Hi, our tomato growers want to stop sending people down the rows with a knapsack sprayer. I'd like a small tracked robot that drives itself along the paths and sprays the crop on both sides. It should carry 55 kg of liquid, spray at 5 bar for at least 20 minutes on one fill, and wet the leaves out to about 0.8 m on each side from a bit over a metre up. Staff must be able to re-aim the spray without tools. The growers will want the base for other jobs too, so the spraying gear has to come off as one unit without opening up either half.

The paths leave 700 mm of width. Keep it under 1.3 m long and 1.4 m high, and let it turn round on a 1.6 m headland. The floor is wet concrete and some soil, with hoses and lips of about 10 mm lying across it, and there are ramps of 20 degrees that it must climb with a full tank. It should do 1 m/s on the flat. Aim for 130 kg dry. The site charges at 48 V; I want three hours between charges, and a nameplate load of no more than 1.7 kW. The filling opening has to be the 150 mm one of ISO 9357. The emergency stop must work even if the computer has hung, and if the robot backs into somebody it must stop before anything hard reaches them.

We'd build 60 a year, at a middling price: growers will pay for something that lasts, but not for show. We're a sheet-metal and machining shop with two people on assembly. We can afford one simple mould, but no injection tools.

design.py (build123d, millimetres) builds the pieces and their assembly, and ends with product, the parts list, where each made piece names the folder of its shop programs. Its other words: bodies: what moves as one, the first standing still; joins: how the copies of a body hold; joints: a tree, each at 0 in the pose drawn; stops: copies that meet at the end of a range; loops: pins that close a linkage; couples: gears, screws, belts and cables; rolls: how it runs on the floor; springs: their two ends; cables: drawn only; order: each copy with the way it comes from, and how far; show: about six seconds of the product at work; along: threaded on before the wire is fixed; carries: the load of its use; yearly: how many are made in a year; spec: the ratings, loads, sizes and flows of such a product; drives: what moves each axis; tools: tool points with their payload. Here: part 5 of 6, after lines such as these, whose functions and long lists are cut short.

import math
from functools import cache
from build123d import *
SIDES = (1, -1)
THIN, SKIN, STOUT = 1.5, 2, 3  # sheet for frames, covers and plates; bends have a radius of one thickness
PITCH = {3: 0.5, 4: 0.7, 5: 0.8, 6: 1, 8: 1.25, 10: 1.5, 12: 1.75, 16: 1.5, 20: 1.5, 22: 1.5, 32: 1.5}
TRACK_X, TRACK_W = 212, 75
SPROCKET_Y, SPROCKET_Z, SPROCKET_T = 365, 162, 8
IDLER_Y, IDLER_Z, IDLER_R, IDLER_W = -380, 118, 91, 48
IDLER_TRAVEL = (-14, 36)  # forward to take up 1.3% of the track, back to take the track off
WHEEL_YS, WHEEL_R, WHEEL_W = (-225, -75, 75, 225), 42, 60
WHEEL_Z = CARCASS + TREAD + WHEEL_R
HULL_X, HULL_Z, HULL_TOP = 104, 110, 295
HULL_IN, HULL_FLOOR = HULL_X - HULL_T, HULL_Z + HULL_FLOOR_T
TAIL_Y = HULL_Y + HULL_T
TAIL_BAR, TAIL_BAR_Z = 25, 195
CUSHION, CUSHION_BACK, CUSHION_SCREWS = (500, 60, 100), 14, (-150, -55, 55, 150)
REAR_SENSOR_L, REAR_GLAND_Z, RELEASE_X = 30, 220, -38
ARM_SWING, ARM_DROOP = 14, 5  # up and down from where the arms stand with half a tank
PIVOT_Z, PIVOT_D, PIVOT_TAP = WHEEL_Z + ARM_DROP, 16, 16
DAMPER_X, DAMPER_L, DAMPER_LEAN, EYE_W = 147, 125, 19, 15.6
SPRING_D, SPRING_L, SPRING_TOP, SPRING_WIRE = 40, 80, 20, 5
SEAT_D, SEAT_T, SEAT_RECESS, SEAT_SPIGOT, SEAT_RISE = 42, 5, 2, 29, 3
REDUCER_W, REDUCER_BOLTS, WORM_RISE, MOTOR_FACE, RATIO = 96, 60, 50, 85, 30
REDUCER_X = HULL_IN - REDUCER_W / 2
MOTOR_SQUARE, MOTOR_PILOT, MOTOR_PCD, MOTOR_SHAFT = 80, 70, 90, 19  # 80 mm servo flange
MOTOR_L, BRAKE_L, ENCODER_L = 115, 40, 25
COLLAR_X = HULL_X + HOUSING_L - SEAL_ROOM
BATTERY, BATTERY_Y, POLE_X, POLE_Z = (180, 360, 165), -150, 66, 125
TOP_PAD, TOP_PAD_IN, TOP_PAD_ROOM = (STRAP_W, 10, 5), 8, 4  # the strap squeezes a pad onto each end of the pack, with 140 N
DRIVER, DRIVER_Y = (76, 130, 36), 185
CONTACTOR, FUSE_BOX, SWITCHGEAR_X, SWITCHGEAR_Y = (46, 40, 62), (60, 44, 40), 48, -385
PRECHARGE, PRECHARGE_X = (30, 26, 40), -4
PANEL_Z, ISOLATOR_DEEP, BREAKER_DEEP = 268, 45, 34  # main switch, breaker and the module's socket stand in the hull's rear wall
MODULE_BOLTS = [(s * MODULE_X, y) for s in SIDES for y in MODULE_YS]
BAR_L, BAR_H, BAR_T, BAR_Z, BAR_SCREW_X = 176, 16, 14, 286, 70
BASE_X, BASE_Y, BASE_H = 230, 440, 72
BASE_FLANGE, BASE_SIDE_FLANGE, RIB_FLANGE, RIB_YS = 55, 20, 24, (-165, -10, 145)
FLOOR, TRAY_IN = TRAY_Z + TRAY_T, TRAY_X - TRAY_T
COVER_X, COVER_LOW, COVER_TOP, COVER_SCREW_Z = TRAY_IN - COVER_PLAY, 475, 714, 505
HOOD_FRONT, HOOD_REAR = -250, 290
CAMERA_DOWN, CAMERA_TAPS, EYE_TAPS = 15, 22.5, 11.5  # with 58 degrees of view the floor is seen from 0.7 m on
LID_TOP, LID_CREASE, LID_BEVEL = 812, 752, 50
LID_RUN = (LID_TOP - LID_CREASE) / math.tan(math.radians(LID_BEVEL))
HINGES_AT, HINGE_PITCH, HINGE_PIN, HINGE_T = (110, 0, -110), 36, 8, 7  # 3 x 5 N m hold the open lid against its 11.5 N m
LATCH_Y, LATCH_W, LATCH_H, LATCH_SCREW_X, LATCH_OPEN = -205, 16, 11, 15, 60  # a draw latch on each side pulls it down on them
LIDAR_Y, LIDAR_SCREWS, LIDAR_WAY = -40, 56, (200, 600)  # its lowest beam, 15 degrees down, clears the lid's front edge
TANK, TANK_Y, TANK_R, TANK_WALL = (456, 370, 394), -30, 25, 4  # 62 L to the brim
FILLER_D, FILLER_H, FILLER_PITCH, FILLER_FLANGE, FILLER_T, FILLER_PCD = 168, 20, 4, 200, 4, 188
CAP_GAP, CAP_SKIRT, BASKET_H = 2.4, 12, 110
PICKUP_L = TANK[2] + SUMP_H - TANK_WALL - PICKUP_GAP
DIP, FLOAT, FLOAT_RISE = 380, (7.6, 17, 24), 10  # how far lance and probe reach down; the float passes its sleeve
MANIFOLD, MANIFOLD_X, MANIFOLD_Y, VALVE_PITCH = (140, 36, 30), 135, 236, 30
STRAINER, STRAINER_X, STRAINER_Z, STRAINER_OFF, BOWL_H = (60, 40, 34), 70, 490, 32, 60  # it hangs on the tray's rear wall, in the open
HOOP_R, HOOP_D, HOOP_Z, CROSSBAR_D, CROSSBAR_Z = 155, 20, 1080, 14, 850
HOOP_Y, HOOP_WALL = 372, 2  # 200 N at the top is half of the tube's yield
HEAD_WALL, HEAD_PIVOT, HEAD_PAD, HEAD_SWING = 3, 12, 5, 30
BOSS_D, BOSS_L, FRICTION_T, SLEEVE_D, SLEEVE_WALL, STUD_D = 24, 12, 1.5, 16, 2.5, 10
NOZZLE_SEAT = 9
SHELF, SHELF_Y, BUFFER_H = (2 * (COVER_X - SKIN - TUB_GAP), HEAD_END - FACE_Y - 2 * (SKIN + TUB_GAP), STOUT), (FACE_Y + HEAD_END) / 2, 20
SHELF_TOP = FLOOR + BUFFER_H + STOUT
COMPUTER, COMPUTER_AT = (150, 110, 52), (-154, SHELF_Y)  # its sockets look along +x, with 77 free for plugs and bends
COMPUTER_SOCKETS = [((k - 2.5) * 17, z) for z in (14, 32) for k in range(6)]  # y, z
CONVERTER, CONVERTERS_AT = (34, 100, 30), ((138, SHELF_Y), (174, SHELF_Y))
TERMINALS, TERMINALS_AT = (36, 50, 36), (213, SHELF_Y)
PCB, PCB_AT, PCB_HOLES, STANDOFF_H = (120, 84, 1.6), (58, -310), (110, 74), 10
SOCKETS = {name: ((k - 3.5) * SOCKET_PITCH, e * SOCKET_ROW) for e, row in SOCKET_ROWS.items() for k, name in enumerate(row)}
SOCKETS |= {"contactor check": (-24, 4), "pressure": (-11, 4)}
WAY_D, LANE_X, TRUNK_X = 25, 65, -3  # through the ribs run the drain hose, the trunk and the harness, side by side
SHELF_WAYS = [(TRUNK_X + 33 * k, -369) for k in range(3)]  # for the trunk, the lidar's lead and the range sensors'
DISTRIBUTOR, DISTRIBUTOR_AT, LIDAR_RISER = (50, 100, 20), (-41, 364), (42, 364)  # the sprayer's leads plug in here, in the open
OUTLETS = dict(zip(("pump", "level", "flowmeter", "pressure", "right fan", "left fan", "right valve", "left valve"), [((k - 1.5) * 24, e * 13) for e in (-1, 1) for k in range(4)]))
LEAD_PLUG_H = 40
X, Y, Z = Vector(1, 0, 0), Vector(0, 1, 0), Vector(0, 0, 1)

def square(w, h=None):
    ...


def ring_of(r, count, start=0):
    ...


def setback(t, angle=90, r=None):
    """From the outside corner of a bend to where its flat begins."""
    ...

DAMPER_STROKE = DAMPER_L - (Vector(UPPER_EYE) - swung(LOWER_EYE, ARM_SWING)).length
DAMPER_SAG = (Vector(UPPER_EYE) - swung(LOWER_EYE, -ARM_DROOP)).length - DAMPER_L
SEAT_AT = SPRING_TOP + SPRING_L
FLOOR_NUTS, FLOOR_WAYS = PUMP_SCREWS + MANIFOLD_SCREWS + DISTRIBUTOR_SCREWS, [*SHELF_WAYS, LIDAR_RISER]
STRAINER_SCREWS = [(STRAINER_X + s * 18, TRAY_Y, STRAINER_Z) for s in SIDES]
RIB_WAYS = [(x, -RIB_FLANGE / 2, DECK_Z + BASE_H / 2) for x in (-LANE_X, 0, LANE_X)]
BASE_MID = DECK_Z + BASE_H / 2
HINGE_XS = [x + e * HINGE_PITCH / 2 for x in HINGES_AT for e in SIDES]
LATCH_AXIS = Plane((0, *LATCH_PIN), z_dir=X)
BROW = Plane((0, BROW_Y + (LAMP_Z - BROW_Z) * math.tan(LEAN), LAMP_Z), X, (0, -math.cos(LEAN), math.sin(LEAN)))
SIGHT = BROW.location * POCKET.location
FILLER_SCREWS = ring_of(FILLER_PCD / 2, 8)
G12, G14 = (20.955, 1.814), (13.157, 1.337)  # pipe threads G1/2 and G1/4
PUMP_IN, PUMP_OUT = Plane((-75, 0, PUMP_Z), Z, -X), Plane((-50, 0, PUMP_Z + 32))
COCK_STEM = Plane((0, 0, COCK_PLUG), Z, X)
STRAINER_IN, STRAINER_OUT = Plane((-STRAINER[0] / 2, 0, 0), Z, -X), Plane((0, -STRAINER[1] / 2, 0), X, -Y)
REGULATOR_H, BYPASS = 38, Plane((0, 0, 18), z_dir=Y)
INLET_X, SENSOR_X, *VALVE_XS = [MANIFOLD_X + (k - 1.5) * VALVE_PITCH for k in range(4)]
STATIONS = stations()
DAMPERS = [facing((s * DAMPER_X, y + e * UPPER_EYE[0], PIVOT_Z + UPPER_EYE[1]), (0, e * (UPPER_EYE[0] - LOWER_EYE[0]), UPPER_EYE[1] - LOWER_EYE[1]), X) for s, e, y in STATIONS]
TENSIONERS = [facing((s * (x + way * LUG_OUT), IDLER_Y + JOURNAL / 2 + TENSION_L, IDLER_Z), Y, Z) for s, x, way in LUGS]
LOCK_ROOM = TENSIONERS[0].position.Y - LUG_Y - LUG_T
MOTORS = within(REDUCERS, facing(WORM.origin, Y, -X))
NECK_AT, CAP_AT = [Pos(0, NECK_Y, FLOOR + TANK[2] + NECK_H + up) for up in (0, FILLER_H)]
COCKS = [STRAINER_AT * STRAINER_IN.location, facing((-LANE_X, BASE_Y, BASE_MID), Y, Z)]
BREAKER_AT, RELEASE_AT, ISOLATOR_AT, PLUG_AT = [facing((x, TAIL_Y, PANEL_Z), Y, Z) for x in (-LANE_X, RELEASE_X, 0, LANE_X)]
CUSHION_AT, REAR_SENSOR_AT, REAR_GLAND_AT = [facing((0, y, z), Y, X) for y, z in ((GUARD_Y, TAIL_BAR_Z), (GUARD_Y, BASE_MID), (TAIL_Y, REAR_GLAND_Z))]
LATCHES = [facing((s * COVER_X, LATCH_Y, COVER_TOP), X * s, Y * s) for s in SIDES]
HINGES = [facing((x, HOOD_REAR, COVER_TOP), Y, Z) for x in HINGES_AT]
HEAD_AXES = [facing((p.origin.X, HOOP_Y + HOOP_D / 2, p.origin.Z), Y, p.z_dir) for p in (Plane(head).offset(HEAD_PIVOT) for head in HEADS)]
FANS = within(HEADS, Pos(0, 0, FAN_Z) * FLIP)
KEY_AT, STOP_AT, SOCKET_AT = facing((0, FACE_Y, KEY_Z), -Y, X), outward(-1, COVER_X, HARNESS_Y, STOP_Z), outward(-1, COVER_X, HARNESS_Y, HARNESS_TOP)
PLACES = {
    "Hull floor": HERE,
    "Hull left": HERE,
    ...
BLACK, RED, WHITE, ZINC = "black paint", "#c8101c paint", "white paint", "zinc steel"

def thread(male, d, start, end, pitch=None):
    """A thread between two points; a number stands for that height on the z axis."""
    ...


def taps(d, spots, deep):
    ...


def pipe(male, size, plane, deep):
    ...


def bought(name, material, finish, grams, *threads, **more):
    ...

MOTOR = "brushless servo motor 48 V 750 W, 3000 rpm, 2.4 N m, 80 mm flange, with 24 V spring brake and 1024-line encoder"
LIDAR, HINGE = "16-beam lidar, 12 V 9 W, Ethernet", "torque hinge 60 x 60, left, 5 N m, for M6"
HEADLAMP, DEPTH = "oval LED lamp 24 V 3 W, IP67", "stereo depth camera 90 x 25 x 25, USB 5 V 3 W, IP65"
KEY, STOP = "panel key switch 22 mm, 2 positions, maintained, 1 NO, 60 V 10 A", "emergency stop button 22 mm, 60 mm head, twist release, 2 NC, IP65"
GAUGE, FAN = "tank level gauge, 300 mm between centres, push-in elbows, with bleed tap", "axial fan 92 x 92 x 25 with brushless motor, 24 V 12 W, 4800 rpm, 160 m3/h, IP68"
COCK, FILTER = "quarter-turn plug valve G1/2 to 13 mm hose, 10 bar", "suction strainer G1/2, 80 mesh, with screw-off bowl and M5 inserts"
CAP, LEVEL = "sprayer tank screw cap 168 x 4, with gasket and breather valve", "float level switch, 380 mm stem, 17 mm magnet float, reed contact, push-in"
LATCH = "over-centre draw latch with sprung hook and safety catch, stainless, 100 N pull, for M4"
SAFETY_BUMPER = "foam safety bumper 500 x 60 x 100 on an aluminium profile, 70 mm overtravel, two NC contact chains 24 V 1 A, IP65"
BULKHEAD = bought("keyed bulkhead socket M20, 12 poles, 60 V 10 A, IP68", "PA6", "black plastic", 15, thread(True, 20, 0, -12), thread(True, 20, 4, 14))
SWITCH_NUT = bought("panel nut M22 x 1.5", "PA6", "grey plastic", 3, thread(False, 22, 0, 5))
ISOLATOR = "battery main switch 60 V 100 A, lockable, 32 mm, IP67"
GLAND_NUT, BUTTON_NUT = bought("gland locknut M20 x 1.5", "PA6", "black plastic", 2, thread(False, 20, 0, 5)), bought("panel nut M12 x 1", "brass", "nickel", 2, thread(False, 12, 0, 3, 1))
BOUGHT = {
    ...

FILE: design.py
    "Motor brake": bought(MOTOR, "steel", "dark grey paint", 650), "Motor encoder": bought(MOTOR, "plastic", "black plastic", 100),
    "Shaft seal": bought("rotary shaft seal 32 x 52 x 7, type AS, nbr", "rubber", "black rubber", 20),
    "Reducer key": bought("parallel key DIN6885 A 8 x 7 x 50, steel C45", "steel C45", "bright steel", 21.2),
    "Hub key": bought("parallel key DIN6885 A 8 x 7 x 28, steel C45", "steel C45", "bright steel", 11.5),
    "Hub washer": bought("penny washer M10, 50 x 2.5, zinc steel", "steel", ZINC, 37),
    **{name: bought("heavy washer DIN 7349 M10, 25 x 4", "steel", ZINC, 12.5) for name in ("Axle washer", "Pivot washer")},
    "Stop pin": bought("spring pin 3 x 16, slotted", "spring steel", "blackened spring steel", 0.5),
    "Motor driver": bought("servo driver 48 V, 20 A, 60 A peak, CAN, with brake output and safe torque off", "aluminium", "black paint", 550),
    "Contactor": bought("DC contactor 48 V 100 A, 24 V coil, with mirror contact", "plastic", "grey plastic", 350),
    "Precharge unit": bought("precharge relay 48 V with 22 ohm 25 W resistor, 24 V control", "aluminium", "aluminium", 70),
    "Main switch": bought(ISOLATOR, "PA6", "black plastic", 110, thread(True, 32, 0, -14)), "Main switch knob": bought(ISOLATOR, "PA6", "red plastic", 12),
    "Main switch nut": bought("hex lock nut M32x1.5, 36 across flats, 4 high", "brass", "nickel", 11, thread(False, 32, 0, 4)),
    "Breaker": bought("push-to-reset circuit breaker 60 V DC 10 A, 12 mm, with sealing boot", "PA6", "black plastic", 15, thread(True, 12, 0, -14, 1)),
    "Fuse": bought("fuse box 80 V DC with terminals: 63 A for the drives, 10 A branch", "plastic", "black plastic", 140),
    "Battery": bought("iron-phosphate battery pack 48 V 40 Ah, with protection board and thermistor", "steel", "blue paint", 20000),
    "Bumper plug": bought("tube end plug or cap, plug for tube dia. 25 x 1-2.5", "polyethylene", "black plastic", 2.9),
    "Bumper carrier": bought(SAFETY_BUMPER, "aluminium", "aluminium", 450, *taps(6, [(x, 0) for x in CUSHION_SCREWS], CUSHION_BACK - 2)), "Bumper cushion": bought(SAFETY_BUMPER, "foam", "black rubber", 400),
    "Rear sensor": bought("ultrasonic range sensor M22, 24 V 0.3 W, CAN, 90 x 45 degree beam, 0.03 to 3 m, IP67", "ABS", "dark grey plastic", 25, thread(True, 22, 0, -14)),
    "Release button": bought("panel push button 12 mm, momentary, 2 NO, 24 V 2 A, IP67", "stainless steel", "blue paint", 10, thread(True, 12, 0, -14, 1)),
    "Module socket": BULKHEAD, "Head socket": BULKHEAD,
    "Head plug": bought("keyed plug with coupling ring and 45 degree boot, 12 female poles, 60 V 10 A, IP68", "PA6", "black plastic", 25, thread(False, 20, 4, 15)),
    "Module plug": bought("keyed angled plug with coupling ring and cable gland, 12 poles, 60 V 10 A, IP68", "PA6", "black plastic", 30, thread(False, 20, 4, 15)),
    "Connector nut": GLAND_NUT, "Head socket nut": GLAND_NUT, "Tub gland nut": GLAND_NUT, "Button nut": BUTTON_NUT, "Breaker nut": BUTTON_NUT, "Release nut": BUTTON_NUT,
    "Battery pad": bought("self-adhesive rubber pad 40 x 40 x 10", "rubber", "black rubber", 18),
    "Battery top pad": bought("self-adhesive EPDM pad 25 x 10 x 5, 40 Shore A", "rubber EPDM", "black rubber", 1.4),
    "Tank pad": bought("self-adhesive firm EPDM foam pad 40 x 40 x 20", "foam", "black rubber", 9),
    **{name: bought("self-adhesive firm EPDM foam pad 40 x 40 x 10", "foam", "black rubber", 4.5) for name in ("Chock pad", "Strap pad")},
    "Tub seal": bought("self-adhesive closed-cell EPDM foam strip 10 x 6", "foam", "black rubber", 9),
    "Cover washer": bought("self-adhesive EPDM washer 5.5 x 15 x 1", "rubber EPDM", "black rubber", 0.2),
    "Tub gland": bought("split cable gland M20 for leads with plugs, insert to suit, IP66", "PA6", "black plastic", 10, thread(True, 20, 0, -10)),
    "Distributor": bought("distribution box with 8 keyed M12 sockets and trunk cable, 30 V 4 A a socket, IP67", "PBT", "black plastic", 160, *[thread(False, 12, (*p, DISTRIBUTOR[2]), (*p, DISTRIBUTOR[2] - 9), 1) for p in OUTLETS.values()]),
    "Lead plug": bought("moulded cable plug M12 A, 4 pins, straight, 4 A, IP67", "PA6", "black plastic", 12, thread(True, 12, 0, -8, 1)),
    "Floor grommet": bought("rubber grommet for a 25 mm hole, 25 x 19, 1.5 mm panel", "rubber", "black rubber", 2.2, flexible=True),
    "Cable clip": bought("self-adhesive cable clip for 6 mm", "PA6", "#a00c16 plastic", 1),
    "Terminal block": bought("covered terminal block, 12 poles, 60 V 20 A", "PA6", "grey plastic", 70),
    "Light bar": bought("LED light bar 24 V 6 W, IP67, with M4 inserts", "PC", "#fff0b8 plastic", 45, *taps(4, [(s * BAR_SCREW_X, 0) for s in SIDES], 9)),
    "Range sensor": bought("ultrasonic range sensor 5 V 0.05 W, IP67", "ABS", "dark grey plastic", 30),
    "Cable gland": bought("cable gland M16 with an insert for two 4 mm leads, IP68", "PA6", "black plastic", 7, thread(True, 16, 0, -10)),
    "Gland nut": bought("gland locknut M16 x 1.5", "brass", "nickel", 4, thread(False, 16, 0, 3)),
    "Buffer": bought("anti-vibration mount 20 x 20 M6, stud 10 mm and tapped hole", "steel", "black rubber", 18, thread(True, 6, 0, -10), thread(False, 6, BUFFER_H, BUFFER_H - 8)),
    "Computer": bought("fanless computer 12 V 25 W, with USB, Ethernet and CAN", "aluminium", "dark grey paint", 900),
    "Converter 24 V": bought("DC converter 48 V to 24 V 10 A", "aluminium", "aluminium", 220),
    "Converter 12 V": bought("DC converter 48 V to 12 V 6 A", "aluminium", "aluminium", 200),
    "Radio": bought("radio modem and handset receiver 12 V 2 W", "aluminium", "black paint", 50),
    "Inertial sensor": bought("inertial sensor, USB 5 V 0.2 W", "aluminium", "orange paint", 20),
    "Tank cap": bought(CAP, "PP", "black plastic", 130, thread(False, FILLER_D, -CAP_SKIRT, 0, FILLER_PITCH)), "Cap gasket": bought(CAP, "rubber EPDM", "black rubber", 10),
    "Filler ring": bought("flanged filler neck 168 x 4 for a sprayer tank, 150 mm bore", "PP", "black plastic", 110, thread(True, FILLER_D, FILLER_H, FILLER_T + 1, FILLER_PITCH)),
    "Filler basket": bought("filling sieve for a 150 mm tank mouth, 18 mesh", "PP", "white plastic", 75),
    "Tank sleeve": bought("sealing grommet 19 x 13 for a 4 mm tank wall, EPDM", "rubber", "black rubber", 1.5, flexible=True),
    "Large sleeve": bought("sealing grommet 25 x 19 for a 4 mm tank wall, EPDM", "rubber", "black rubber", 2.2, flexible=True),
    "Tank fitting": bought("push-in suction elbow in one piece with a rigid 12 mm dip tube, 405 mm, 14 mm stem, 13 mm hose barb", "PP", "black plastic", 25),
    "Drain elbow": bought("push-in tank elbow, 20 mm stem, 13 mm hose barb", "PP", "black plastic", 12),
    "Return lance": bought("push-in return tube 380 mm with 2.5 mm agitator jet, 8 mm hose", "PP", "black plastic", 28),
    "Level switch": bought(LEVEL, "PP", "black plastic", 42), "Level float": bought(LEVEL, "PP", "white plastic", 3),
    "Gauge elbow": bought(GAUGE, "PP", "#4a1414 plastic", 16), "Gauge tap": bought(GAUGE, "PP", "dark grey plastic", 4),
    "Gauge tube": bought(GAUGE, "PVC", "#a80c18 plastic", 30),
    "Pump": bought("diaphragm pump 24 V 60 W, 4 L/min, 7 bar, G1/2 inlet, IP65", "PP", "black plastic", 900, pipe(False, G12, PUMP_IN, 12), pipe(False, G14, PUMP_OUT, 10)),
    "Pump elbow": bought("hose elbow G1/2, 13 mm barb", "PP", "black plastic", 10, pipe(True, G12, Plane.XY, 11)),
    "Strainer": bought(FILTER, "PP", "grey plastic", 70, pipe(False, G12, STRAINER_IN, 12), thread(False, 32, -STRAINER[2] / 2, 9 - STRAINER[2] / 2),
                       *[thread(False, 5, (x - STRAINER_X, STRAINER_OFF, 0), (x - STRAINER_X, STRAINER_OFF - 12, 0)) for x, _, _ in STRAINER_SCREWS]),
    "Strainer bowl": bought(FILTER, "PP", "white plastic", 40, thread(True, 32, 0, 8)),
    "Cock body": bought(COCK, "PP", "black plastic", 22, pipe(True, G12, Plane.XY, 11)), "Cock plug": bought(COCK, "PP", "blue plastic", 8),
    "Hose tail": bought("hose tail G1/2 female, 13 mm barb", "PP", "black plastic", 6, thread(False, G12[0], 0, 11, G12[1])),
    "Flowmeter": bought("turbine flowmeter G1/4, 0.3 to 6 L/min, 5 V 0.05 W", "PP", "white plastic", 30, pipe(True, G14, Plane.XY, 9)),
    "Manifold": bought("sprayer manifold, two sections and a gauge port, G1/4, 10 bar", "PP", "grey plastic", 140, *[pipe(False, G14, Plane((x - MANIFOLD_X, 0, MANIFOLD[2])), 11) for x in (SENSOR_X, *VALVE_XS)]),
    "Solenoid valve": bought("cartridge solenoid valve 24 V 5 W, G1/4, closed at rest, 10 Hz", "stainless steel", "black plastic", 90, pipe(True, G14, Plane.XY, 5.5)),
    "Relief valve": bought("adjustable pressure relief valve G1/4 with bypass, 2 to 7 bar", "PP", "grey plastic", 45, pipe(True, G14, Plane.XY, 9), pipe(False, G14, Plane.XY.offset(REGULATOR_H), 10)),
    "Pressure sensor": bought("pressure sensor G1/4, 0 to 10 bar, 5 V 0.05 W, IP67", "stainless steel", "stainless steel", 50, pipe(True, G14, Plane.XY, 9)),
    "Hinge fixed leaf": bought(HINGE, "zinc die-cast", "black powder coated", 125), "Hinge moving leaf": bought(HINGE, "zinc die-cast", "black powder coated", 83),
    "Latch base": bought(LATCH, "stainless steel", "black paint", 12), "Latch hook": bought(LATCH, "stainless steel", "black paint", 28),
    "Latch keeper": bought("catch plate for a draw latch, stainless, for M4", "stainless steel", "black paint", 12),
    "Lidar base": bought(LIDAR, "aluminium", "light grey paint", 330, *taps(5, square(LIDAR_SCREWS), 11)),
    "Lidar window": bought(LIDAR, "PC", "#0c3440 plastic", 370), "Lidar cap": bought(LIDAR, "aluminium", "grey paint", 130),
    "Vent": bought("snap-in louvre with filter mat and sealing lip, 84 x 50, IP54", "ABS", "black plastic", 20),
    "Lamp housing": bought(HEADLAMP, "ABS", "black plastic", 30, thread(True, 16, 0, -14)), "Lamp lens": bought(HEADLAMP, "PC", "#c4c0dc plastic", 2),
    "Lamp nut": bought("panel nut M16 x 1.5", "PA6", "black plastic", 1.5, thread(False, 16, 0, 5)),
    "Depth camera": bought(DEPTH, "aluminium", "aluminium", 68, *taps(3, [(s * CAMERA_TAPS, 0) for s in SIDES], 6)), "Depth camera face": bought(DEPTH, "glass", "black plastic", 4),
    "Row camera": bought("colour camera, USB 5 V 1 W, IP65", "ABS", "black plastic", 15, *taps(3, [(s * EYE_TAPS, 0) for s in SIDES], 6)),
    "Key switch": bought(KEY, "PA6", "black plastic", 32, thread(True, 22, 0, -14)), "Key lock": bought(KEY, "zinc alloy", "#6f8f74 paint", 2),
    "Stop button body": bought(STOP, "PA6", "black plastic", 42, thread(True, 22, 0, -14)), "Stop button head": bought(STOP, "PA6", "red plastic", 22),
    "Charge socket": bought("charging socket 60 V 15 A with cap, 22 mm", "PA6", "black plastic", 30, thread(True, 22, 0, -14)),
    "Switch nut": SWITCH_NUT, "Rear sensor nut": SWITCH_NUT,
    "Status lamp": bought("LED status lamp 24 V 0.5 W, 12 mm", "PC", "white plastic", 8, thread(True, 12, 0, -14, 1)),
    "Start button": bought("panel push button 12 mm, momentary, 24 V 2 A", "stainless steel", "dark grey paint", 10, thread(True, 12, 0, -14, 1)),
    "Aerial": bought("whip aerial 2.4 GHz, 80 mm, bulkhead", "ABS", "black plastic", 8, thread(True, 6, 0, -9)),
    "Low aerial": bought("whip aerial 900 MHz, 80 mm, bulkhead", "ABS", "black plastic", 8, thread(True, 6, 0, -9)),
    "Stub aerial": bought("stub aerial 433 MHz, bulkhead", "ABS", "black plastic", 5, thread(True, 6, 0, -9)),
    "Hose clip": bought("hose clip for 20 mm tube, 8 mm hose and a lead", "PA6", "#a00c16 plastic", 1, flexible=True),
    "Star knob": bought("star knob 50, M10 threaded bush, DIN 6336", "pa6, glass-filled", "black plastic", 40, thread(False, STUD_D, 0, 18)),
    "Nozzle": bought("hollow-cone nozzle 1 L/min at 5 bar, with anti-drip valve and steel M6 stud", "PP", "black plastic", 21, thread(True, 6, 0, -NOZZLE_SEAT - 7)),
    "Fan frame": bought(FAN, "pbt, glass-filled", "black plastic", 65), "Fan rotor": bought(FAN, "pbt, glass-filled", "dark grey plastic", 45),
    "Fan guard": bought("finger guard for a 92 mm fan", "PA6", "black plastic", 9),
}


def one(piece, k=0):
    return f"{piece}-{k + 1}"


def every(piece, picks=None):
    return [one(piece, k) for k in (range(len(PLACES[piece])) if picks is None else picks)]


def run_of(k, count):
    return range(k * count, (k + 1) * count)


def axis_of(place):
    return Plane(place).z_dir


def joined(how, pieces, others, *more):
    """Joins each of the first copies to its share of the others."""
    pieces, others = [every(p) if isinstance(p, str) else p for p in (pieces, others)]
    return [[copy, others[k * len(others) // len(pieces)], how] for k, copy in enumerate(pieces)]


def put(piece, way, travel, picks=None):
    return [{"put": every(piece, picks), "from": way, "travel": travel}]


def first(piece, k=0):
    return [{"put": [one(piece, k)]}]


def fit(piece, picks=None, travel=25, back=1):
    """Steps that bring copies in along their own axes, one step for each direction."""
    ways = {}
    for k in range(len(PLACES[piece])) if picks is None else picks:
        ways.setdefault(tuple(round(back * v, 6) + 0 for v in axis_of(PLACES[piece][k])), []).append(k)
    return [step for way, ks in ways.items() for step in put(piece, way, travel, ks)]


def from_below(piece, travel, back, low):
    """Steps for copies in a room that is open underneath: they come up by low, forward by back, and then along their own axes."""
    return [{"put": [copy], "path": [axis_of(place) * travel, Y * back, Z * -low]} for copy, place in zip(every(piece), PLACES[piece])]


def unit(pieces, k, way=None, travel=0):
    return [{"put": [one(piece, k) for piece in pieces], **({"from": way, "travel": travel} if travel else {})}]


def group(name, steps, way, travel):
    return [{"group": name, "steps": steps}, {"put": ["@" + name], "from": way, "travel": travel}]


NAMES = {1: "left", -1: "right"}
bodies, joints, stops, loops, couples, springs, drives = {"frame": ["Hull floor-1"]}, [], [], [], [], [], []


def link(name, kind, on, members, at, axis, **more):
    bodies[name] = members
    joints.append({"name": name, "type": kind, "on": on, "moves": name, "at": at, "axis": axis, **more})


for j, s in enumerate(SIDES):
    side = NAMES[s]
    link(f"{side} sprocket", "hinge", "frame", every("Drive bearing inner", run_of(j, 2)) + [one(p, j) for p in ("Drive shaft", "Sprocket", "Sprocket hub", "Hub key", "Reducer key", "Cone spacer", "Shaft shim", "Shaft circlip", "Hub washer", "Hub screw", "Reducer output")] + every("Sprocket screw", run_of(j, 4)), (s * (HULL_X + COLLAR_X) / 2, SPROCKET_Y, SPROCKET_Z), X)
    link(f"{side} rotor", "hinge", "frame", [one("Motor rotor", j), one("Reducer input", j)], MOTORS[j].position, Y)
    # 2.4 N m x 30 x 0.8 gives 600 N of pull a side, or 510 N at 1 m/s under the drivers' power cap; a 20 degree slope with a full tank asks 430 N.
    # To push it without power, each sprocket's four screws come out: it then turns on the hub's pilot, kept on by the large washer.
    couples.append({"follows": f"{side} rotor", "drive": f"{side} sprocket", "ratio": RATIO, "between": [one("Reducer input", j), one("Reducer output", j)], "unit": True})
    drives.append({"joint": f"{side} sprocket", "by": [one("Motor stator", j), one("Motor rotor", j)], "rated": 57, "peak": 140, "speed": 600, "brake": True})
    # A tension screw's range is the idler's travel; turned further back, it leaves the axle and comes out of its lug
    tight, slack = [360 * travel / PITCH[8] for travel in IDLER_TRAVEL]
    for k, end in zip(run_of(j, 2), ("inner", "outer")):
        link(f"{side} {end} tensioner", "screw", "frame", [one("Tension screw", k)], TENSIONERS[k].position, Y, pitch=PITCH[8], range=[tight, slack], after={f"{side} {end} lock nut": -tight, f"{side} idler slide": IDLER_TRAVEL[0]})
        link(f"{side} {end} lock nut", "screw", f"{side} {end} tensioner", [one("Tension nut", k)], TENSIONERS[k].position, Y, pitch=PITCH[8], range=[0, 360 * (LOCK_ROOM - 6.8) / PITCH[8]])
    link(f"{side} idler slide", "slide", "frame", [one("Idler axle", j), one("Wheel circlip", 8 + j)] + every("Wheel bearing inner", run_of(8 + j, 2)), (s * TRACK_X, IDLER_Y, IDLER_Z), Y, range=list(IDLER_TRAVEL),
         after={f"{side} {end} tensioner": slack for end in ("inner", "outer")}, holds_by=[one("Tension screw", 2 * j), one("Idler axle", j)])
    stops += [{"joint": f"{side} idler slide", "at": end, "between": [one("Idler axle", j), one("Track frame", j)]} for end in IDLER_TRAVEL]
    link(f"{side} idler", "hinge", f"{side} idler slide", [one("Idler", j)] + every("Wheel bearing outer", run_of(8 + j, 2)) + every("Tolerance ring", run_of(8 + j, 2)), (s * TRACK_X, IDLER_Y, IDLER_Z), X)
    couples.append({"follows": f"{side} idler", "drive": f"{side} sprocket", "between": [one("Idler", j), one("Sprocket", j)], "belt": one("Track", j)})
    link(f"{side} head", "hinge", "frame", [one(p, j) for p in ("Spray head", "Nozzle", "Nozzle nut", "Fan frame", "Fan guard", "Head sleeve")] + every("Fan screw", run_of(j, 4)), HEAD_AXES[j].position, Y * -s, range=[-HEAD_SWING, HEAD_SWING], holds_by=[one("Friction washer", j), one("Spray head", j)])
    stops += [{"joint": f"{side} head", "at": e * HEAD_SWING, "between": [one("Spray head", j), one("Stop pin", j)]} for e in SIDES]
    link(f"{side} fan", "hinge", f"{side} head", [one("Fan rotor", j)], FANS[j].position, axis_of(FANS[j]))
    drives.append({"joint": f"{side} fan", "by": [one("Fan frame", j), one("Fan rotor", j)], "rated": 0.015, "peak": 0.03, "speed": 28800})

for k, (s, e, y) in enumerate(STATIONS):
    name, top, down = f"{NAMES[s]} {k % 4 + 1}", DAMPERS[k].position, -axis_of(DAMPERS[k])
    link(f"arm {name}", "hinge", "frame", [one(p, k) for p in ("Swing arm", "Arm tube", "Stub axle", "Axle washer", "Axle bolt", "Wheel circlip", "Lower eye screw")] + every("Bush", run_of(k, 2)) + every("Wheel bearing inner", run_of(k, 2)), (s * DAMPER_X, y, PIVOT_Z), X * e, range=[-ARM_DROOP, ARM_SWING])
    link(f"wheel {name}", "hinge", f"arm {name}", [one("Road wheel", k)] + every("Wheel bearing outer", run_of(k, 2)) + every("Tolerance ring", run_of(k, 2)), (s * TRACK_X, WHEEL_YS[k % 4], WHEEL_Z), X)
    link(f"damper {name}", "hinge", "frame", [one("Damper body", k), one("Spring", k)], top, X)
    link(f"ram {name}", "slide", f"damper {name}", [one(p, k) for p in ("Damper rod", "Spring seat", "Bump rubber")], top, -down, range=[-round(DAMPER_SAG, 1), round(DAMPER_STROKE, 1)])
    loops.append({"between": [f"ram {name}", f"arm {name}"], "at": top + down * DAMPER_L, "axis": X})
    springs.append({"copy": one("Spring", k), "from": [f"damper {name}", top + down * SPRING_TOP], "to": [f"ram {name}", top + down * SEAT_AT]})
    stops += [{"joint": f"arm {name}", "at": at, "between": [one("Damper body", k), one(piece, k)]} for at, piece in ((-ARM_DROOP, "Damper rod"), (ARM_SWING, "Bump rubber"))]
    couples.append({"follows": f"wheel {name}", "drive": f"{NAMES[s]} sprocket", "between": [one("Road wheel", k), one("Sprocket", k // 4)], "belt": one("Track", k // 4)})

# The latches pull the lid onto its pegs with 200 N, 100 N m about the hinges, against the 3.5 N m by which their friction outweighs it.
for j, s in enumerate(SIDES):
    link(f"{NAMES[s]} latch", "hinge", "frame", [one("Latch hook", j)], (LATCHES[j] * LATCH_AXIS.location).position, Y * s, range=[0, LATCH_OPEN], holds_by=[one("Latch base", j), one("Latch hook", j)])
LATCHED, UNLATCHED = [{f"{side} latch": angle for side in NAMES.values()} for angle in (0, LATCH_OPEN)]

# The lid opens until its upper rear crease meets the hoop.
CREASE = Vector(-HINGE_PIN - LID_RUN - setback(SKIN, LID_BEVEL), LID_TOP - COVER_TOP - 2 * SKIN)
LID_OPEN = round(math.degrees(math.atan2(CREASE.Y, CREASE.X) - math.acos((HOOP_Y - HOOP_D / 2 - HOOD_REAR - HINGE_PIN - 2 * SKIN) / CREASE.length)), 1)
link("lid", "hinge", "frame", [one(p) for p in ("Lid", "Cable clip", "Lidar plate", "Lidar base", "Lidar window", "Lidar cap")] + every("Lidar screw") + every("Hinge moving leaf") + every("Hinge screw", run_of(1, len(HINGE_XS))) + every("Hinge nut", run_of(1, len(HINGE_XS)))
     + every("Lid rail") + every("Latch keeper") + every("Latch screw", run_of(1, 4)) + every("Latch nut", run_of(1, 4)),
     (0, HOOD_REAR + HINGE_PIN, COVER_TOP), -X, range=[0, LID_OPEN], after=UNLATCHED, holds_by=["Hinge fixed leaf-1", "Hinge moving leaf-1"])
stops += [{"joint": "lid", "at": 0, "between": ["Lid rail-1", "Lid peg-1"]}, {"joint": "lid", "at": LID_OPEN, "between": ["Lid-1", "Hoop-1"]}]

# The cap unscrews for filling. With the suction cock shut, the strainer's bowl unscrews under a full tank.
link("cap", "screw", "frame", ["Tank cap-1", "Cap gasket-1"], CAP_AT.position, Z, pitch=FILLER_PITCH, range=[0, 360 * CAP_SKIRT / FILLER_PITCH], comes_out=True, after={**UNLATCHED, "lid": LID_OPEN})
link("suction cock", "hinge", "frame", ["Cock plug-1"], (COCKS[0] * COCK_STEM.location).position, Z, range=[0, 90], holds_by=["Cock body-1", "Cock plug-1"])
link("drain cock", "hinge", "frame", ["Cock plug-2"], (COCKS[1] * COCK_STEM.location).position, Z, range=[-90, 0], holds_by=["Cock body-2", "Cock plug-2"])
link("bowl", "screw", "frame", ["Strainer bowl-1"], PLACES["Strainer bowl"][0].position, -Z, pitch=PITCH[32], range=[0, 2160], comes_out=True, after={"suction cock": 90})
link("float", "slide", "frame", ["Level float-1"], PLACES["Level float"][0].position, Z, range=[0, FLOAT_RISE], holds_by="load")
stops += [{"joint": "float", "at": at, "between": ["Level float-1", "Level switch-1"]} for at in (0, FLOAT_RISE)]
link("main switch", "hinge", "frame", ["Main switch knob-1"], ISOLATOR_AT.position, Y, range=[0, 90], holds_by=["Main switch-1", "Main switch knob-1"])
link("key", "hinge", "frame", ["Key lock-1"], KEY_AT.position, -Y, range=[-90, 0], holds_by=["Key switch-1", "Key lock-1"])

HULL_SIDES, HOOD_HALVES, BASE_MEMBERS = ["Hull left-1", "Hull right-1"], ["Hood front-1", "Hood rear-1"], ["Base front-1", *every("Base rib"), "Base rear-1"]
joins = [
    # MIG, and TIG on the aluminium covers; nuts are projection welded; the rails and the tray are stitched on
    *[join for plate in ("Hull floor", "Hull front", "Hull rear") for join in joined("weld", HULL_SIDES, plate)], *joined("weld", ["Hull front-1", "Hull rear-1"], "Hull floor"), *joined("weld", "Deck rail", HULL_SIDES),
    *joined("weld", every("Tension lug", (0, 2)), "Track frame"), *joined("weld", every("Tension lug", (1, 3)), "Outer plate"),
    *joined("weld", "Arm tube", "Swing arm"), *joined("weld", "Bumper arm", "Bumper"), *[join for piece in ("Hull rear", "Rear guard", "Tail bar") for join in joined("weld", "Guard arm", piece)],
    *joined("weld", BASE_MEMBERS, "Base side left"), *joined("weld", BASE_MEMBERS, "Base side right"),
    *joined("weld", ["Base side left-1", "Base side right-1", *BASE_MEMBERS, *every("Corner post"), *every("Tank chock")], "Tray"),
    *joined("weld", every("Corner weld nut", range(0, 8, 2)), "Base front"), *joined("weld", every("Corner weld nut", range(1, 8, 2)), "Front board"),
    *joined("weld", "Module weld nut", ["Base front-1", "Base rear-1"] * 2),
    *joined("weld", "Seam strip", "Hood front"), *joined("weld", "Hood rail", HOOD_HALVES), *joined("weld", "Lid rail", "Lid"),
    *joined("weld", ["Cheek left-1", "Cheek right-1", "Head back-1"], "Head shell"), *joined("weld", ["Cheek left-1", "Cheek right-1"], "Head back"),
    *joined("weld", "Tub wall", "Shelf"), ["Tub wall-1", "Tub wall-2", "weld"], *joined("weld", "Head stud", "Head boss"),
    *joined("weld", ["Crossbar-1", *every("Hoop foot"), *every("Head boss")], "Hoop"),
    *joined("press", "Bush", "Arm tube"), *joined("press", "Wheel bearing outer", "Tolerance ring"), *joined("press", "Tolerance ring", every("Road wheel") + every("Idler")),
    *joined("press", "Drive bearing inner", "Drive shaft"), *joined("press", "Drive bearing outer", "Shaft housing"), *joined("press", "Shaft seal", "Shaft housing"),
    *joined("snap", every("Wheel circlip", range(8)), "Stub axle"), *joined("snap", every("Wheel circlip", (8, 9)), "Idler axle"), *joined("snap", "Shaft circlip", "Drive shaft"),
    *joined("press", "Deck nut", HULL_SIDES), *joined("press", "Hull stud", "Hull floor"), *joined("press", "Nose stud", "Nose plate"), *joined("press", "Bumper plug", "Bumper"),
    *joined("press", "Pod nut", ["Base side left-1", "Base side right-1"]), *joined("press", [*every("Floor nut"), *every("Scale nut", (0, 1)), *every("Foot nut", range(4))], "Tray"), *joined("press", every("Foot nut", range(4, 8)), [one("Base rib", len(RIB_YS))]), *joined("press", every("Foot nut", range(8, 12)), "Base rear"),
    *joined("press", "Hood nut", HOOD_HALVES * 2), *joined("press", "Cheek nut", ["Cheek left-1", "Cheek right-1"]), *joined("press", "Hinge nut", ["Hood rear-1", "Lid-1"]),
    *joined("press", [*every("Standoff"), *every("Unit nut")], "Shelf"), *joined("press", ["Scale nut-3"], "Hood front"), *joined("press", "Chock nut", every("Tank chock") * 2),
    *joined("press", "Seam nut", "Seam strip"), *joined("press", "Latch nut", ["Hood front-1", "Lid-1"]),
    *joined("snap", every("Tank sleeve") + every("Large sleeve"), "Tank"), *joined("snap", ["Tank fitting-1", "Return lance-1", *every("Gauge elbow")], "Tank sleeve"), *joined("snap", ["Level switch-1", "Drain elbow-1"], "Large sleeve"),
    *joined("snap", "Vent", ["Cheek left-1", "Cheek right-1"]), *joined("clamp", "Hose clip", "Hoop"),
    *joined("snap", "Floor grommet", [*["Tray-1"] * len(FLOOR_WAYS), *[rib for rib in every("Base rib") for _ in RIB_WAYS], "Base side left-1", "Base rear-1"]),
    *joined("press", "Stop pin", "Head boss"), *joined("rests", "Filler basket", "Filler ring"),
    # Self-adhesive
    *joined("glue", "Cable clip", ["Lid-1", "Hood rear-1"]), *joined("glue", "Deck gasket", "Deck"), *joined("glue", "Battery pad", HULL_SIDES), *joined("glue", "Battery top pad", "Battery strap"),
    *joined("glue", "Tank pad", "Tray"), *joined("glue", "Strap pad", "Tank strap"), *joined("glue", "Chock pad", "Tank chock"), *joined("glue", "Tub wall", "Tub seal"),
    *joined("glue", "Cover washer", [*HOOD_HALVES * 2, "Cheek left-1", "Cheek right-1"]),
    # Polyurethane sealant
    *joined("glue", "Camera bezel", "Head shell"),
    # The safety bumper comes with its foam bonded to its profile
    *joined("glue", "Bumper cushion", "Bumper carrier"),
]

WHEEL_RINGS = ("Wheel bearing inner", "Wheel bearing outer")


def wheel_steps(piece, j, k, out):
    return group(f"wheel {k + 1}", first(piece, j) + put("Tolerance ring", -out, 15, [2 * k]) + put("Tolerance ring", out, 15, [2 * k + 1]) + unit(WHEEL_RINGS, 2 * k, -out, 15) + unit(WHEEL_RINGS, 2 * k + 1, out, 15), out, 85) + put("Wheel circlip", out, 22, [k])


order = first("Hull floor") + fit("Hull stud", back=-1)
for j, s in enumerate(SIDES):
    order += group(f"{NAMES[s]} wall", first(f"Hull {NAMES[s]}") + put("Deck rail", Z, 20, [j]) + fit("Deck nut", run_of(j, 2)), X * s, 20)
order += put("Hull front", -Y, 20) + put("Hull rear", Y, 20) + group("guard", first("Rear guard") + put("Guard arm", X, 20, [0]) + put("Guard arm", -X, 20, [1]) + put("Tail bar", Y, 30), Y, 20)
for j, s in enumerate(SIDES):
    order += group(f"{NAMES[s]} frame", first("Track frame", j) + put("Tension lug", X * s, 20, [2 * j]), X * s, 70)
order += fit("Plate stay") + fit("Frame screw", travel=40) + fit("Damper post") + fit("Post screw") + fit("Pivot pin") + fit("Pivot washer") + fit("Pivot bolt")
order += group("bumper", first("Bumper") + put("Bumper arm", X, 160, [0]) + put("Bumper arm", -X, 160, [1]) + fit("Bumper plug"), -Y, 80) + fit("Bumper bolt", travel=30) + fit("Bumper nut")
order += group("nose", first("Nose plate") + fit("Nose stud", back=-1), -Y, 12) + fit("Nose nut") + fit("Light bar") + fit("Light bar screw")
for j, s in enumerate(SIDES):
    # The idler's axle goes in at the rear of its slot, and slides forward into the fork.
    order += [{"group": f"{NAMES[s]} idler", "steps": first("Idler axle", j) + wheel_steps("Idler", j, 8 + j, X * s)}, {"put": [f"@{NAMES[s]} idler"], "path": [Y * IDLER_TRAVEL[1], X * s * 40]}]
    order += fit("Tension nut", [2 * j]) + [{"put": [one("Tension screw", 2 * j)], "path": [Y * 60, -Z * 110]}]
for k, (s, e, y) in enumerate(STATIONS):
    out, up = X * s, axis_of(DAMPERS[k])
    order += group(f"arm {k + 1}", first("Swing arm", k) + put("Arm tube", out, 35, [k]) + fit("Bush", run_of(k, 2)) + fit("Stub axle", [k], 30) + fit("Axle washer", [k]) + fit("Axle bolt", [k], 30) + wheel_steps("Road wheel", k, k, out), out, 150)
    order += group(f"damper {k + 1}", unit(("Damper body", "Damper rod", "Bump rubber"), k) + put("Spring", -up, 120, [k]) + [{"put": [one("Spring seat", k)], "path": [up * (SEAT_RECESS + 0.2), X.cross(up) * 45]}], out, 130)
order += fit("Upper eye screw", travel=35) + fit("Lower eye screw", travel=35)
order += unit(("Bumper carrier", "Bumper cushion"), 0, Y, 35) + fit("Carrier screw", travel=40) + fit("Rear sensor", travel=35) + fit("Rear sensor nut", travel=35) + fit("Cable gland") + fit("Gland nut")
order += fit("Motor driver", travel=200) + fit("Contactor", travel=200) + fit("Precharge unit", travel=200) + fit("Fuse", travel=200) + fit("Hull nut")
for j, s in enumerate(SIDES):
    out, side = X * s, NAMES[s]
    order += group(f"{side} geared motor", unit(("Reducer housing", "Reducer input", "Reducer output"), j) + unit(("Motor stator", "Motor rotor", "Motor brake", "Motor encoder"), j, -Y, 40) + fit("Motor screw", run_of(j, 4)), Z, 190)
    # The outer cone is pressed to the collar and the inner one to the spacer, each by its own back, so no press force passes through the rollers.
    shaft = group(f"{side} shaft", first("Drive shaft", j) + put("Drive bearing inner", -out, 135, [2 * j + 1]) + put("Cone spacer", -out, 120, [j]), out, 145)
    order += group(f"{side} output", first("Shaft housing", j) + put("Drive bearing outer", -out, 20, [2 * j]) + put("Drive bearing outer", out, 30, [2 * j + 1]) + shaft + put("Drive bearing inner", -out, 95, [2 * j]) + put("Shaft seal", out, 65, [j])
                   + put("Shaft shim", -out, 80, [j]) + put("Shaft circlip", -out, 80, [j]) + put("Housing O-ring", -out, 80, [j]) + fit("Reducer key", [j]) + fit("Hub key", [j]), out, 90)
    order += fit("Housing screw", run_of(j, 4), 40) + fit("Sprocket hub", [j], 40) + fit("Sprocket", [j], 30) + fit("Sprocket screw", run_of(j, 4)) + fit("Hub washer", [j]) + fit("Hub screw", [j])
    # The endless track is opened out and levered over the wheels from the side, with the idler slid back
    order += [{"put": [one("Track", j)], "in_place": "opened"}]
    order += group(f"{side} outer plate", first("Outer plate", j) + put("Tension lug", -out, 20, [2 * j + 1]) + fit("Tension nut", [2 * j + 1]) + fit("Tension screw", [2 * j + 1], 60), out, 30)
order += unit(("Main switch", "Main switch knob"), 0, Y, 50) + fit("Main switch nut", travel=50) + fit("Breaker", travel=40) + fit("Breaker nut", travel=40) + fit("Release button") + fit("Release nut") + fit("Module socket") + fit("Connector nut")
order += fit("Outer screw") + fit("Stay screw", travel=30) + fit("Battery pad") + put("Battery", Z, 190) + group("battery strap", first("Battery strap") + fit("Battery top pad"), Z, 190) + fit("Battery nut")
order += group("deck", first("Deck") + put("Deck gasket", -Z, 30), Z, 30) + fit("Deck screw")

# The module is built, plumbed and wired on trestles, while its underside is open.
module = (first("Base front") + fit("Corner weld nut", range(0, 8, 2)) + fit("Module weld nut", (0, 2), 15) + group("left member", first("Base side left") + fit("Pod nut", (0, 1)), X, 30) + put("Base rib", -X, 30, range(len(RIB_YS)))
          + group("foot rib", first("Base rib", len(RIB_YS)) + fit("Foot nut", range(4, 8)), -X, 30)
          + group("rear member", first("Base rear") + fit("Foot nut", range(8, 12)) + fit("Module weld nut", (1, 3), 15), -X, 460) + group("right member", first("Base side right") + fit("Pod nut", (2, 3)), -X, 30)
          + group("tray", first("Tray") + fit("Floor nut") + fit("Foot nut", range(4)) + fit("Scale nut", (0, 1)), Z, 20) + put("Corner post", Z, 160))
for k in range(2):
    module += group(f"chock {k + 1}", first("Tank chock", k) + fit("Chock nut", (k, k + 2)), Z, 160)
module += fit("Floor grommet") + group("front board", first("Front board") + fit("Corner weld nut", range(1, 8, 2)) + put("Corner plate", -Y, 20) + fit("Corner bolt", range(1, 8, 2)), -Y, 30) + fit("Corner bolt", range(0, 8, 2))
for j, s in enumerate(SIDES):
    module += group(f"{NAMES[s]} pod", first(f"Pod {NAMES[s]}") + put("Range sensor", X * -s, 25, [j]), X * s, 40)
module += fit("Pod screw") + fit("Buffer")
module += group("electronics", first("Shelf") + fit("Standoff", back=-1) + fit("Unit nut") + fit("Tub wall", [0]) + fit("Tub wall", [1], 110) + fit("Tub seal") + fit("Tub gland") + fit("Tub gland nut")
                + [step for p in ("Terminal block", "Computer", "Converter 24 V", "Converter 12 V", "Radio", "Inertial sensor", "Unit screw", "Control board", "Board screw") for step in fit(p, travel=110)], Z, 140) + fit("Shelf screw", travel=110)
module += fit("Tank pad") + fit("Chock pad")
nuts = [{"put": [nut], "path": [Z * -12, Vector(p) / -2, Z * 80]} for nut, p in zip(every("Filler nut"), FILLER_SCREWS)]
module += group("tank", first("Tank") + fit("Filler ring") + fit("Filler screw") + nuts + fit("Tank sleeve") + fit("Large sleeve") + fit("Tank fitting", travel=PICKUP_L + 10) + fit("Drain elbow") + fit("Return lance", travel=390) + unit(("Level switch", "Level float"), 0, Z, 390), Z, 210)
module += fit("Filler basket", travel=120) + unit(("Tank cap", "Cap gasket"), 0, Z, 30)
for j, s in enumerate(SIDES):
    module += group(f"{NAMES[s]} strap", first("Tank strap", j) + fit("Strap pad", run_of(j, 2)), Z, 360)
module += fit("Strap screw") + unit(("Cock body", "Cock plug"), 1, Y, 20) + from_below("Hose tail", 15, 12 - BASE_FLANGE, BASE_H)
module += group("pump", first("Pump") + fit("Pump elbow"), Z, 420) + fit("Pump screw", travel=420) + fit("Relief valve", travel=350) + fit("Flowmeter", travel=350)
module += group("manifold", first("Manifold") + fit("Pressure sensor") + fit("Solenoid valve"), Z, 420) + fit("Manifold screw", travel=40)
module += fit("Distributor") + fit("Distributor screw") + fit("Lead plug")
module += group("strainer", unit(("Strainer", "Strainer bowl"), 0) + unit(("Cock body", "Cock plug"), 0, -X, 20), Z, 120) + fit("Strainer screw")
FRONT_SCREWS, REAR_SCREWS = (0, 1, 4, 5), (2, 3, 6, 7)
strips = [step for j, s in enumerate(SIDES) for step in group(f"{NAMES[s]} strip", first("Seam strip", j) + fit("Seam nut", run_of(j, 2)), Y, 20)]
module += group("front hood", first("Hood front") + fit("Hood nut", FRONT_SCREWS) + fit("Scale nut", [2]) + fit("Latch nut", run_of(0, 4)) + strips + put("Hood rail", Z, 40, [0])
                + fit("Lid peg") + fit("Peg screw", travel=45) + fit("Cover washer", FRONT_SCREWS), Z, 440) + fit("Cover screw", FRONT_SCREWS)
module += [{"put": [*every("Gauge elbow"), "Gauge tube-1", "Gauge tap-1"], "from": -X, "travel": 40}] + put("Gauge scale", -X, 40) + fit("Scale screw")
module += group("head", first("Head shell") + put("Cheek left", X, 20) + put("Cheek right", -X, 20) + fit("Cheek nut") + put("Head back", Y, 20) + fit("Cover washer", range(8, 12)) + fit("Vent")
                + [step for k in range(2) for step in unit(("Lamp housing", "Lamp lens"), k, BROW.z_dir, 20)] + from_below("Lamp nut", 15, 80, 250)
                + group("cameras", first("Camera bezel") + fit("Camera O-ring", travel=40) + unit(("Depth camera", "Depth camera face"), 0, axis_of(SIGHT), 40) + fit("Row camera", travel=40) + fit("Camera screw"), axis_of(SIGHT), 45) + fit("Bezel screw") + from_below("Bezel nut", 10, 80, 250)
                + unit(("Key switch", "Key lock"), 0, -Y, 50) + unit(("Stop button body", "Stop button head"), 0, -X, 50) + fit("Charge socket", travel=30) + fit("Switch nut", travel=50) + fit("Head socket") + fit("Head socket nut")
                + [step for p in ("Status lamp", "Start button", "Aerial", "Low aerial", "Stub aerial") for step in fit(p)] + from_below("Button nut", 25, 80, 250) + from_below("Aerial nut", 10, 80, 250), Z, 250) + fit("Cover screw", range(8, 12)) + fit("Head plug")
# The hood's rear half goes on after the gauge, with the lid hinged to it, and comes off the same way: latches, eight screws and the lidar's plug.
lid = group("lid", first("Lid") + fit("Hinge nut", run_of(1, len(HINGE_XS))) + fit("Latch nut", run_of(1, 4)) + put("Lid rail", -Z, 40, [0]) + [{"put": ["Lid rail-2"], "path": [Y * -8, Z * -40]}]
            + fit("Latch keeper") + fit("Latch screw", run_of(1, 4)) + fit("Lidar plate") + unit(("Lidar base", "Lidar window", "Lidar cap"), 0, Z, 20) + fit("Lidar screw") + fit("Cable clip", [0]), Z, 100)
hinges = [step for k in range(len(HINGES)) for step in unit(("Hinge fixed leaf", "Hinge moving leaf"), k, Y, 20)] + fit("Hinge screw")
module += group("rear hood", first("Hood rear") + fit("Hood nut", REAR_SCREWS) + fit("Hinge nut", run_of(0, len(HINGE_XS))) + [{"put": ["Hood rail-2"], "path": [Y * -8, Z * 40]}]
                + fit("Cover washer", REAR_SCREWS) + fit("Cable clip", [1]) + lid + hinges, Z, 440) + fit("Cover screw", REAR_SCREWS) + fit("Seam screw")
module += [step for j, s in enumerate(SIDES) for step in unit(("Latch base", "Latch hook"), j, X * s, 20)] + fit("Latch screw", run_of(0, 4))
bosses = [step for j, s in enumerate(SIDES) for step in group(f"{NAMES[s]} boss", first("Head boss", j) + fit("Head stud", [j]), Y, 25)]
module += group("hoop", first("Hoop") + put("Crossbar", -Z, 500) + fit("Hoop foot", back=-1) + bosses + fit("Stop pin"), Z, 160) + fit("Foot screw") + put("Hose clip", Y, 30) + fit("Friction washer", travel=180)
for j, s in enumerate(SIDES):
    back = axis_of(FANS[j])
    module += group(f"{NAMES[s]} head", first("Spray head", j) + fit("Nozzle", [j]) + fit("Nozzle nut", [j], 60) + unit(("Fan frame", "Fan rotor"), j, back, 55) + fit("Fan guard", [j], 30) + fit("Fan screw", run_of(j, 4), 45) + put("Head sleeve", back, 25, [j]), Y, 180)
module += fit("Knob washer") + fit("Star knob")

# Four bolts and the plug at the rear, all reached from outside, free the whole module; the deck's four screws then open the hull.
order += group("module", module, Z, 60) + [{"put": [bolt], "path": [Z * -65, Y * math.copysign(70, y)]} for bolt, (_, y) in zip(every("Module bolt"), MODULE_BOLTS)] + [{"put": ["Module plug-1"], "path": [Y * 12, Z * 130]}]


# Supply rails
#   48 V drives: battery, 63 A fuse, main switch, contactor, both drivers; each is set to take 740 W at most, so 31 A in all, on 10 mm2.
#     The precharge unit first fills the drivers through 22 ohms, 2.4 A at most, and lets the coil's current pass only at 90% of the pack's volts.
#     Each driver feeds its motor (3 x 4 mm2), lifts its 24 V brake, reads its encoder and takes orders on CAN.
#   48 V branch: main switch, 10 A breaker, harness, terminal block, key switch, both converters; 4 A. The charging socket, for an 8 A charger, ends on the same breaker.
#   24 V: converter, 7.5 A fuse on the control board; 4.7 A. Each load has a socket and a switch: head lamps 2 x 0.13 A, status lamp,
#     and through the harness the light bar 0.25 A and the contactor's coil 0.2 A. The rear range sensor shares the light bar's plus, and reports on CAN.
#   24 V sprayer: from that fuse through the board's relay, the trunk and the distributor; pump 2.5 A, valves 2 x 0.2 A, fans 2 x 0.5 A.
#     Every 24 V plus that leaves the board has a branch fuse, which the converter's 10 A opens: 4 A for the pump, 1.5 A for the others.
#     The nine small switches limit their current to 1.9 A at most, and turn off when hot.
#   12 V: converter, computer; 3.5 A. The computer feeds and reads the lidar and the radio, and by USB the cameras, the inertial sensor and the board.
#   5 V: the board's regulator; 0.1 A for its module, the flowmeter, and the pressure and range sensors. The level switch and the start button are plain contacts.
# The stop button works without software, on two channels. One contact feeds the coils of the contactor and of the sprayer's relay. The other lies in
#   the drivers' own safe-torque-off loop, which also drops the brakes. The board reads the contactor's mirror contact, the computer reads that loop
#   on CAN, and the robot starts again only if both have opened.
# The rear bumper's two contacts lie in the hull, in series with the contactor's coil and in the safe-torque-off loop. From 0.25 m/s, the limit on the level, with a full tank the robot
#   runs 20 mm in the 80 ms until the brakes hold and slides 5 more, of the cushion's 70. Before that, the rear range sensor slows and halts it.
#   While the release button is held it bridges both contacts, and the computer lets the robot only creep forward, off what it has met.
# The harness has a plug at each end. Inside the head, its socket's tail has a loop for the 250 mm that the head lifts.
# Leads end in keyed plugs at the board, the computer, the cameras, the lidar and the distributor, and in terminals elsewhere; the plugs in the head aren't drawn
# The leads to the head's own devices are long enough to stand it beside the tub; that slack isn't drawn

def cable(d, *way, finish="black rubber"):
    """Runs straight from corner to corner, with bends of four diameters where there is room. A body's name hands the corners after it to that body."""
    body, owners, corners = "frame", [], []
    for item in way:
        if isinstance(item, str):
            body = item
        else:
            owners.append(body)
            corners.append(Vector(item))
    runs = [b - a for a, b in zip(corners, corners[1:])]
    ways = [run.normalized() for run in runs]
    wants = [0, *[4 * d * math.tan(math.radians(a.get_angle(b)) / 2) for a, b in zip(ways, ways[1:])], 0]
    room = [min(1, (run.length - 0.5) / (a + b + 0.01)) for run, a, b in zip(runs, wants, wants[1:])]
    through = [[owners[0], corners[0], ways[0]]]
    for k in range(1, len(runs)):
        back = wants[k] * min(room[k - 1], room[k])
        through += [[owners[k], corners[k] - ways[k - 1] * back, ways[k - 1]], [owners[k], corners[k] + ways[k] * back, ways[k]]]
    return {"d": d, "finish": finish, "through": [*through, [owners[-1], corners[-1], ways[-1]]]}


def spot(place, x, y, z):
    return tuple((place * Pos(x, y, z)).position)


def lead(end, way, length):
    """A cable's end, and the corner so far in front of it."""
    return [tuple(end), tuple(Vector(end) + way * length)]


def over(start, end, z):
    """Joins two ends by a run at that height."""
    return [*start, (*start[-1][:2], z), (*end[-1][:2], z), *reversed(end)]


def plug(name):
    return [(PCB_AT[0] + SOCKETS[name][0], PCB_AT[1] + SOCKETS[name][1], PCB_TOP)]


def port(k):
    """A socket of the computer, and the corner beyond its plug."""
    y, z = COMPUTER_SOCKETS[k]
    return lead((COMPUTER_AT[0] + COMPUTER[0] / 2 - 2, COMPUTER_AT[1] + y, SHELF_TOP + z), X, 66 - 8 * (k // 6))


def terminal(x, y):
    return [(TERMINALS_AT[0] + x, TERMINALS_AT[1] + y, SHELF_TOP + TERMINALS[2])]


def converter(k, e):
    return lead((CONVERTERS_AT[k][0], CONVERTERS_AT[k][1] + e * CONVERTER[1] / 2, SHELF_TOP + 15), Y * e, 20)


def fuse(x, y):
    return [(SWITCHGEAR_X + x, SWITCHGEAR_Y + y, HULL_FLOOR + FUSE_BOX[2])]


def pole(s, length):
    return lead((s * POLE_X, BATTERY_Y - BATTERY[1] / 2 - 8, HULL_FLOOR + POLE_Z), -Y, length)


def driver(x, z, length):
    return lead((x, DRIVER_Y - DRIVER[1] / 2, HULL_FLOOR + z), -Y, length)


def core(name, k, z):
    """One lead of the trunk: from its socket over to the gland, down through the floor, through the ribs and up into the distributor."""
    a, b = CORES[k]
    x, y = TRUNK_X + a, DISTRIBUTOR_AT[1] - b
    return cable(3, *over(plug(name), [(x, SHELF_WAYS[0][1] + b, BASE_MID + b)], z), (x, y, BASE_MID + b), (x, y, FLOOR - 4))


def outlet(name, z):
    """From a plug on the distributor up to that height."""
    x, y = DISTRIBUTOR_AT[0] + OUTLETS[name][0], DISTRIBUTOR_AT[1] + OUTLETS[name][1]
    return [(x, y, FLOOR + DISTRIBUTOR[2] + LEAD_PLUG_H), (x, y, z)]


def panel(place, x, z, deep, length):
    """A terminal on the back of a device in the hull's rear wall."""
    return lead(place.position + Vector(x, -deep, z), -Y, length)


PCB_TOP, OVER_BATTERY, CORES = FLOOR + BUFFER_H + STANDOFF_H + PCB[2], HULL_TOP - 8, [(0, 0), *ring_of(3.5, 7)]
OVER_STRAP = OVER_BATTERY + TOP_PAD_ROOM
RED_CORE, HOSE, COAX = "red rubber", "#a00c16 plastic", 2
VALVE_TOP, TANK_TOP = FLOOR + MANIFOLD[2] + 44, FLOOR + TANK[2]
CONTACTOR_TOP, PRECHARGE_TOP = HULL_FLOOR + CONTACTOR[2], HULL_FLOOR + PRECHARGE[2]
cables = [
    # In the hull
    cable(8, *pole(1, 47), *fuse(POLE_X - SWITCHGEAR_X, 0), finish=RED_CORE),
    *[cable(8, *end, (*end[0][:2], OVER_STRAP), (s * 7, 290, OVER_STRAP), *reversed(panel(ISOLATOR_AT, s * 7, 3, ISOLATOR_DEEP, 40)), finish=RED_CORE)
      for s, end in ((1, fuse(-24, 12)), (-1, [(12 - SWITCHGEAR_X, SWITCHGEAR_Y + 8, CONTACTOR_TOP)]))],
    cable(4, *over(fuse(-24, -2), [(PRECHARGE_X - 2, SWITCHGEAR_Y + 6, PRECHARGE_TOP)], 175)),
    cable(4, *over([(PRECHARGE_X, SWITCHGEAR_Y - 10, PRECHARGE_TOP)], [(10 - SWITCHGEAR_X, SWITCHGEAR_Y - 10, CONTACTOR_TOP)], 195)),
    cable(6, *over([(-SWITCHGEAR_X, SWITCHGEAR_Y, HULL_FLOOR + CONTACTOR[2])], driver(-78, 22, 70), OVER_BATTERY), finish=RED_CORE),
    cable(6, *over(pole(-1, 26), driver(-88, 22, 70), OVER_BATTERY)),
    cable(4, *pole(-1, 18), (-POLE_X, -356, 196), (SWITCHGEAR_X, -356, 196), *fuse(0, 16)),
    *[cable(d, *driver(-20, z, 25), *reversed(driver(20, z, 25)), finish=finish) for d, z, finish in ((6, 9, RED_CORE), (6, 17, "black rubber"), (4, 25, "grey rubber"))],
    cable(4, *fuse(6, -14), (SWITCHGEAR_X + 6, SWITCHGEAR_Y - 14, 200), *over([(82, SWITCHGEAR_Y - 14, 250)], driver(82, 22, 70), OVER_BATTERY), finish="grey rubber"),
    *[cable(9, *over(driver(s * 36, 18, 60), [(s * 42, SPROCKET_Y - MOTOR_FACE - 60, SPROCKET_Z + WORM_RISE + MOTOR_SQUARE / 2)], OVER_BATTERY), finish="orange rubber") for s in SIDES],
    *[cable(4, *driver(s * REDUCER_X, 25, 20), *reversed(lead(spot(motor, 0, -34, -MOTOR_L - BRAKE_L), -Y, 25))) for s, motor in zip(SIDES, MOTORS)],
    *[cable(5, *driver(s * (REDUCER_X + 12), 22, 42), *reversed(lead(spot(motor, -12 * s, 0, -MOTOR_L - BRAKE_L - ENCODER_L), -Y, 22)), finish="green rubber") for s, motor in zip(SIDES, MOTORS)],
    cable(4, *fuse(-22, -15), (SWITCHGEAR_X - 22, -400, 200), (0, -400, 240), (0, -400, BAR_Z), spot(PLACES["Light bar"][0], 0, 0, -8)),
    cable(4, *panel(ISOLATOR_AT, -7, -7, ISOLATOR_DEEP, 20), *reversed(panel(BREAKER_AT, 0, 2.2, BREAKER_DEEP, 31)), finish=RED_CORE),
    cable(4, *panel(BREAKER_AT, 0, -2.2, BREAKER_DEEP, 70), *reversed(panel(PLUG_AT, 0, -8, 12, 92)), finish=RED_CORE),
    # From the rear bumper and the rear sensor, through the gland and between the drives to the drivers; from the release button; on to the contactor's coil
    cable(4, *lead(spot(CUSHION_AT, 0, 0, -TAIL_BAR - 2), -Y, 14), (0, TAIL_Y + 30, REAR_GLAND_Z - 2.2), (0, 70, REAR_GLAND_Z - 2.2), *reversed(driver(-28, 28, 50)), finish="yellow rubber"),
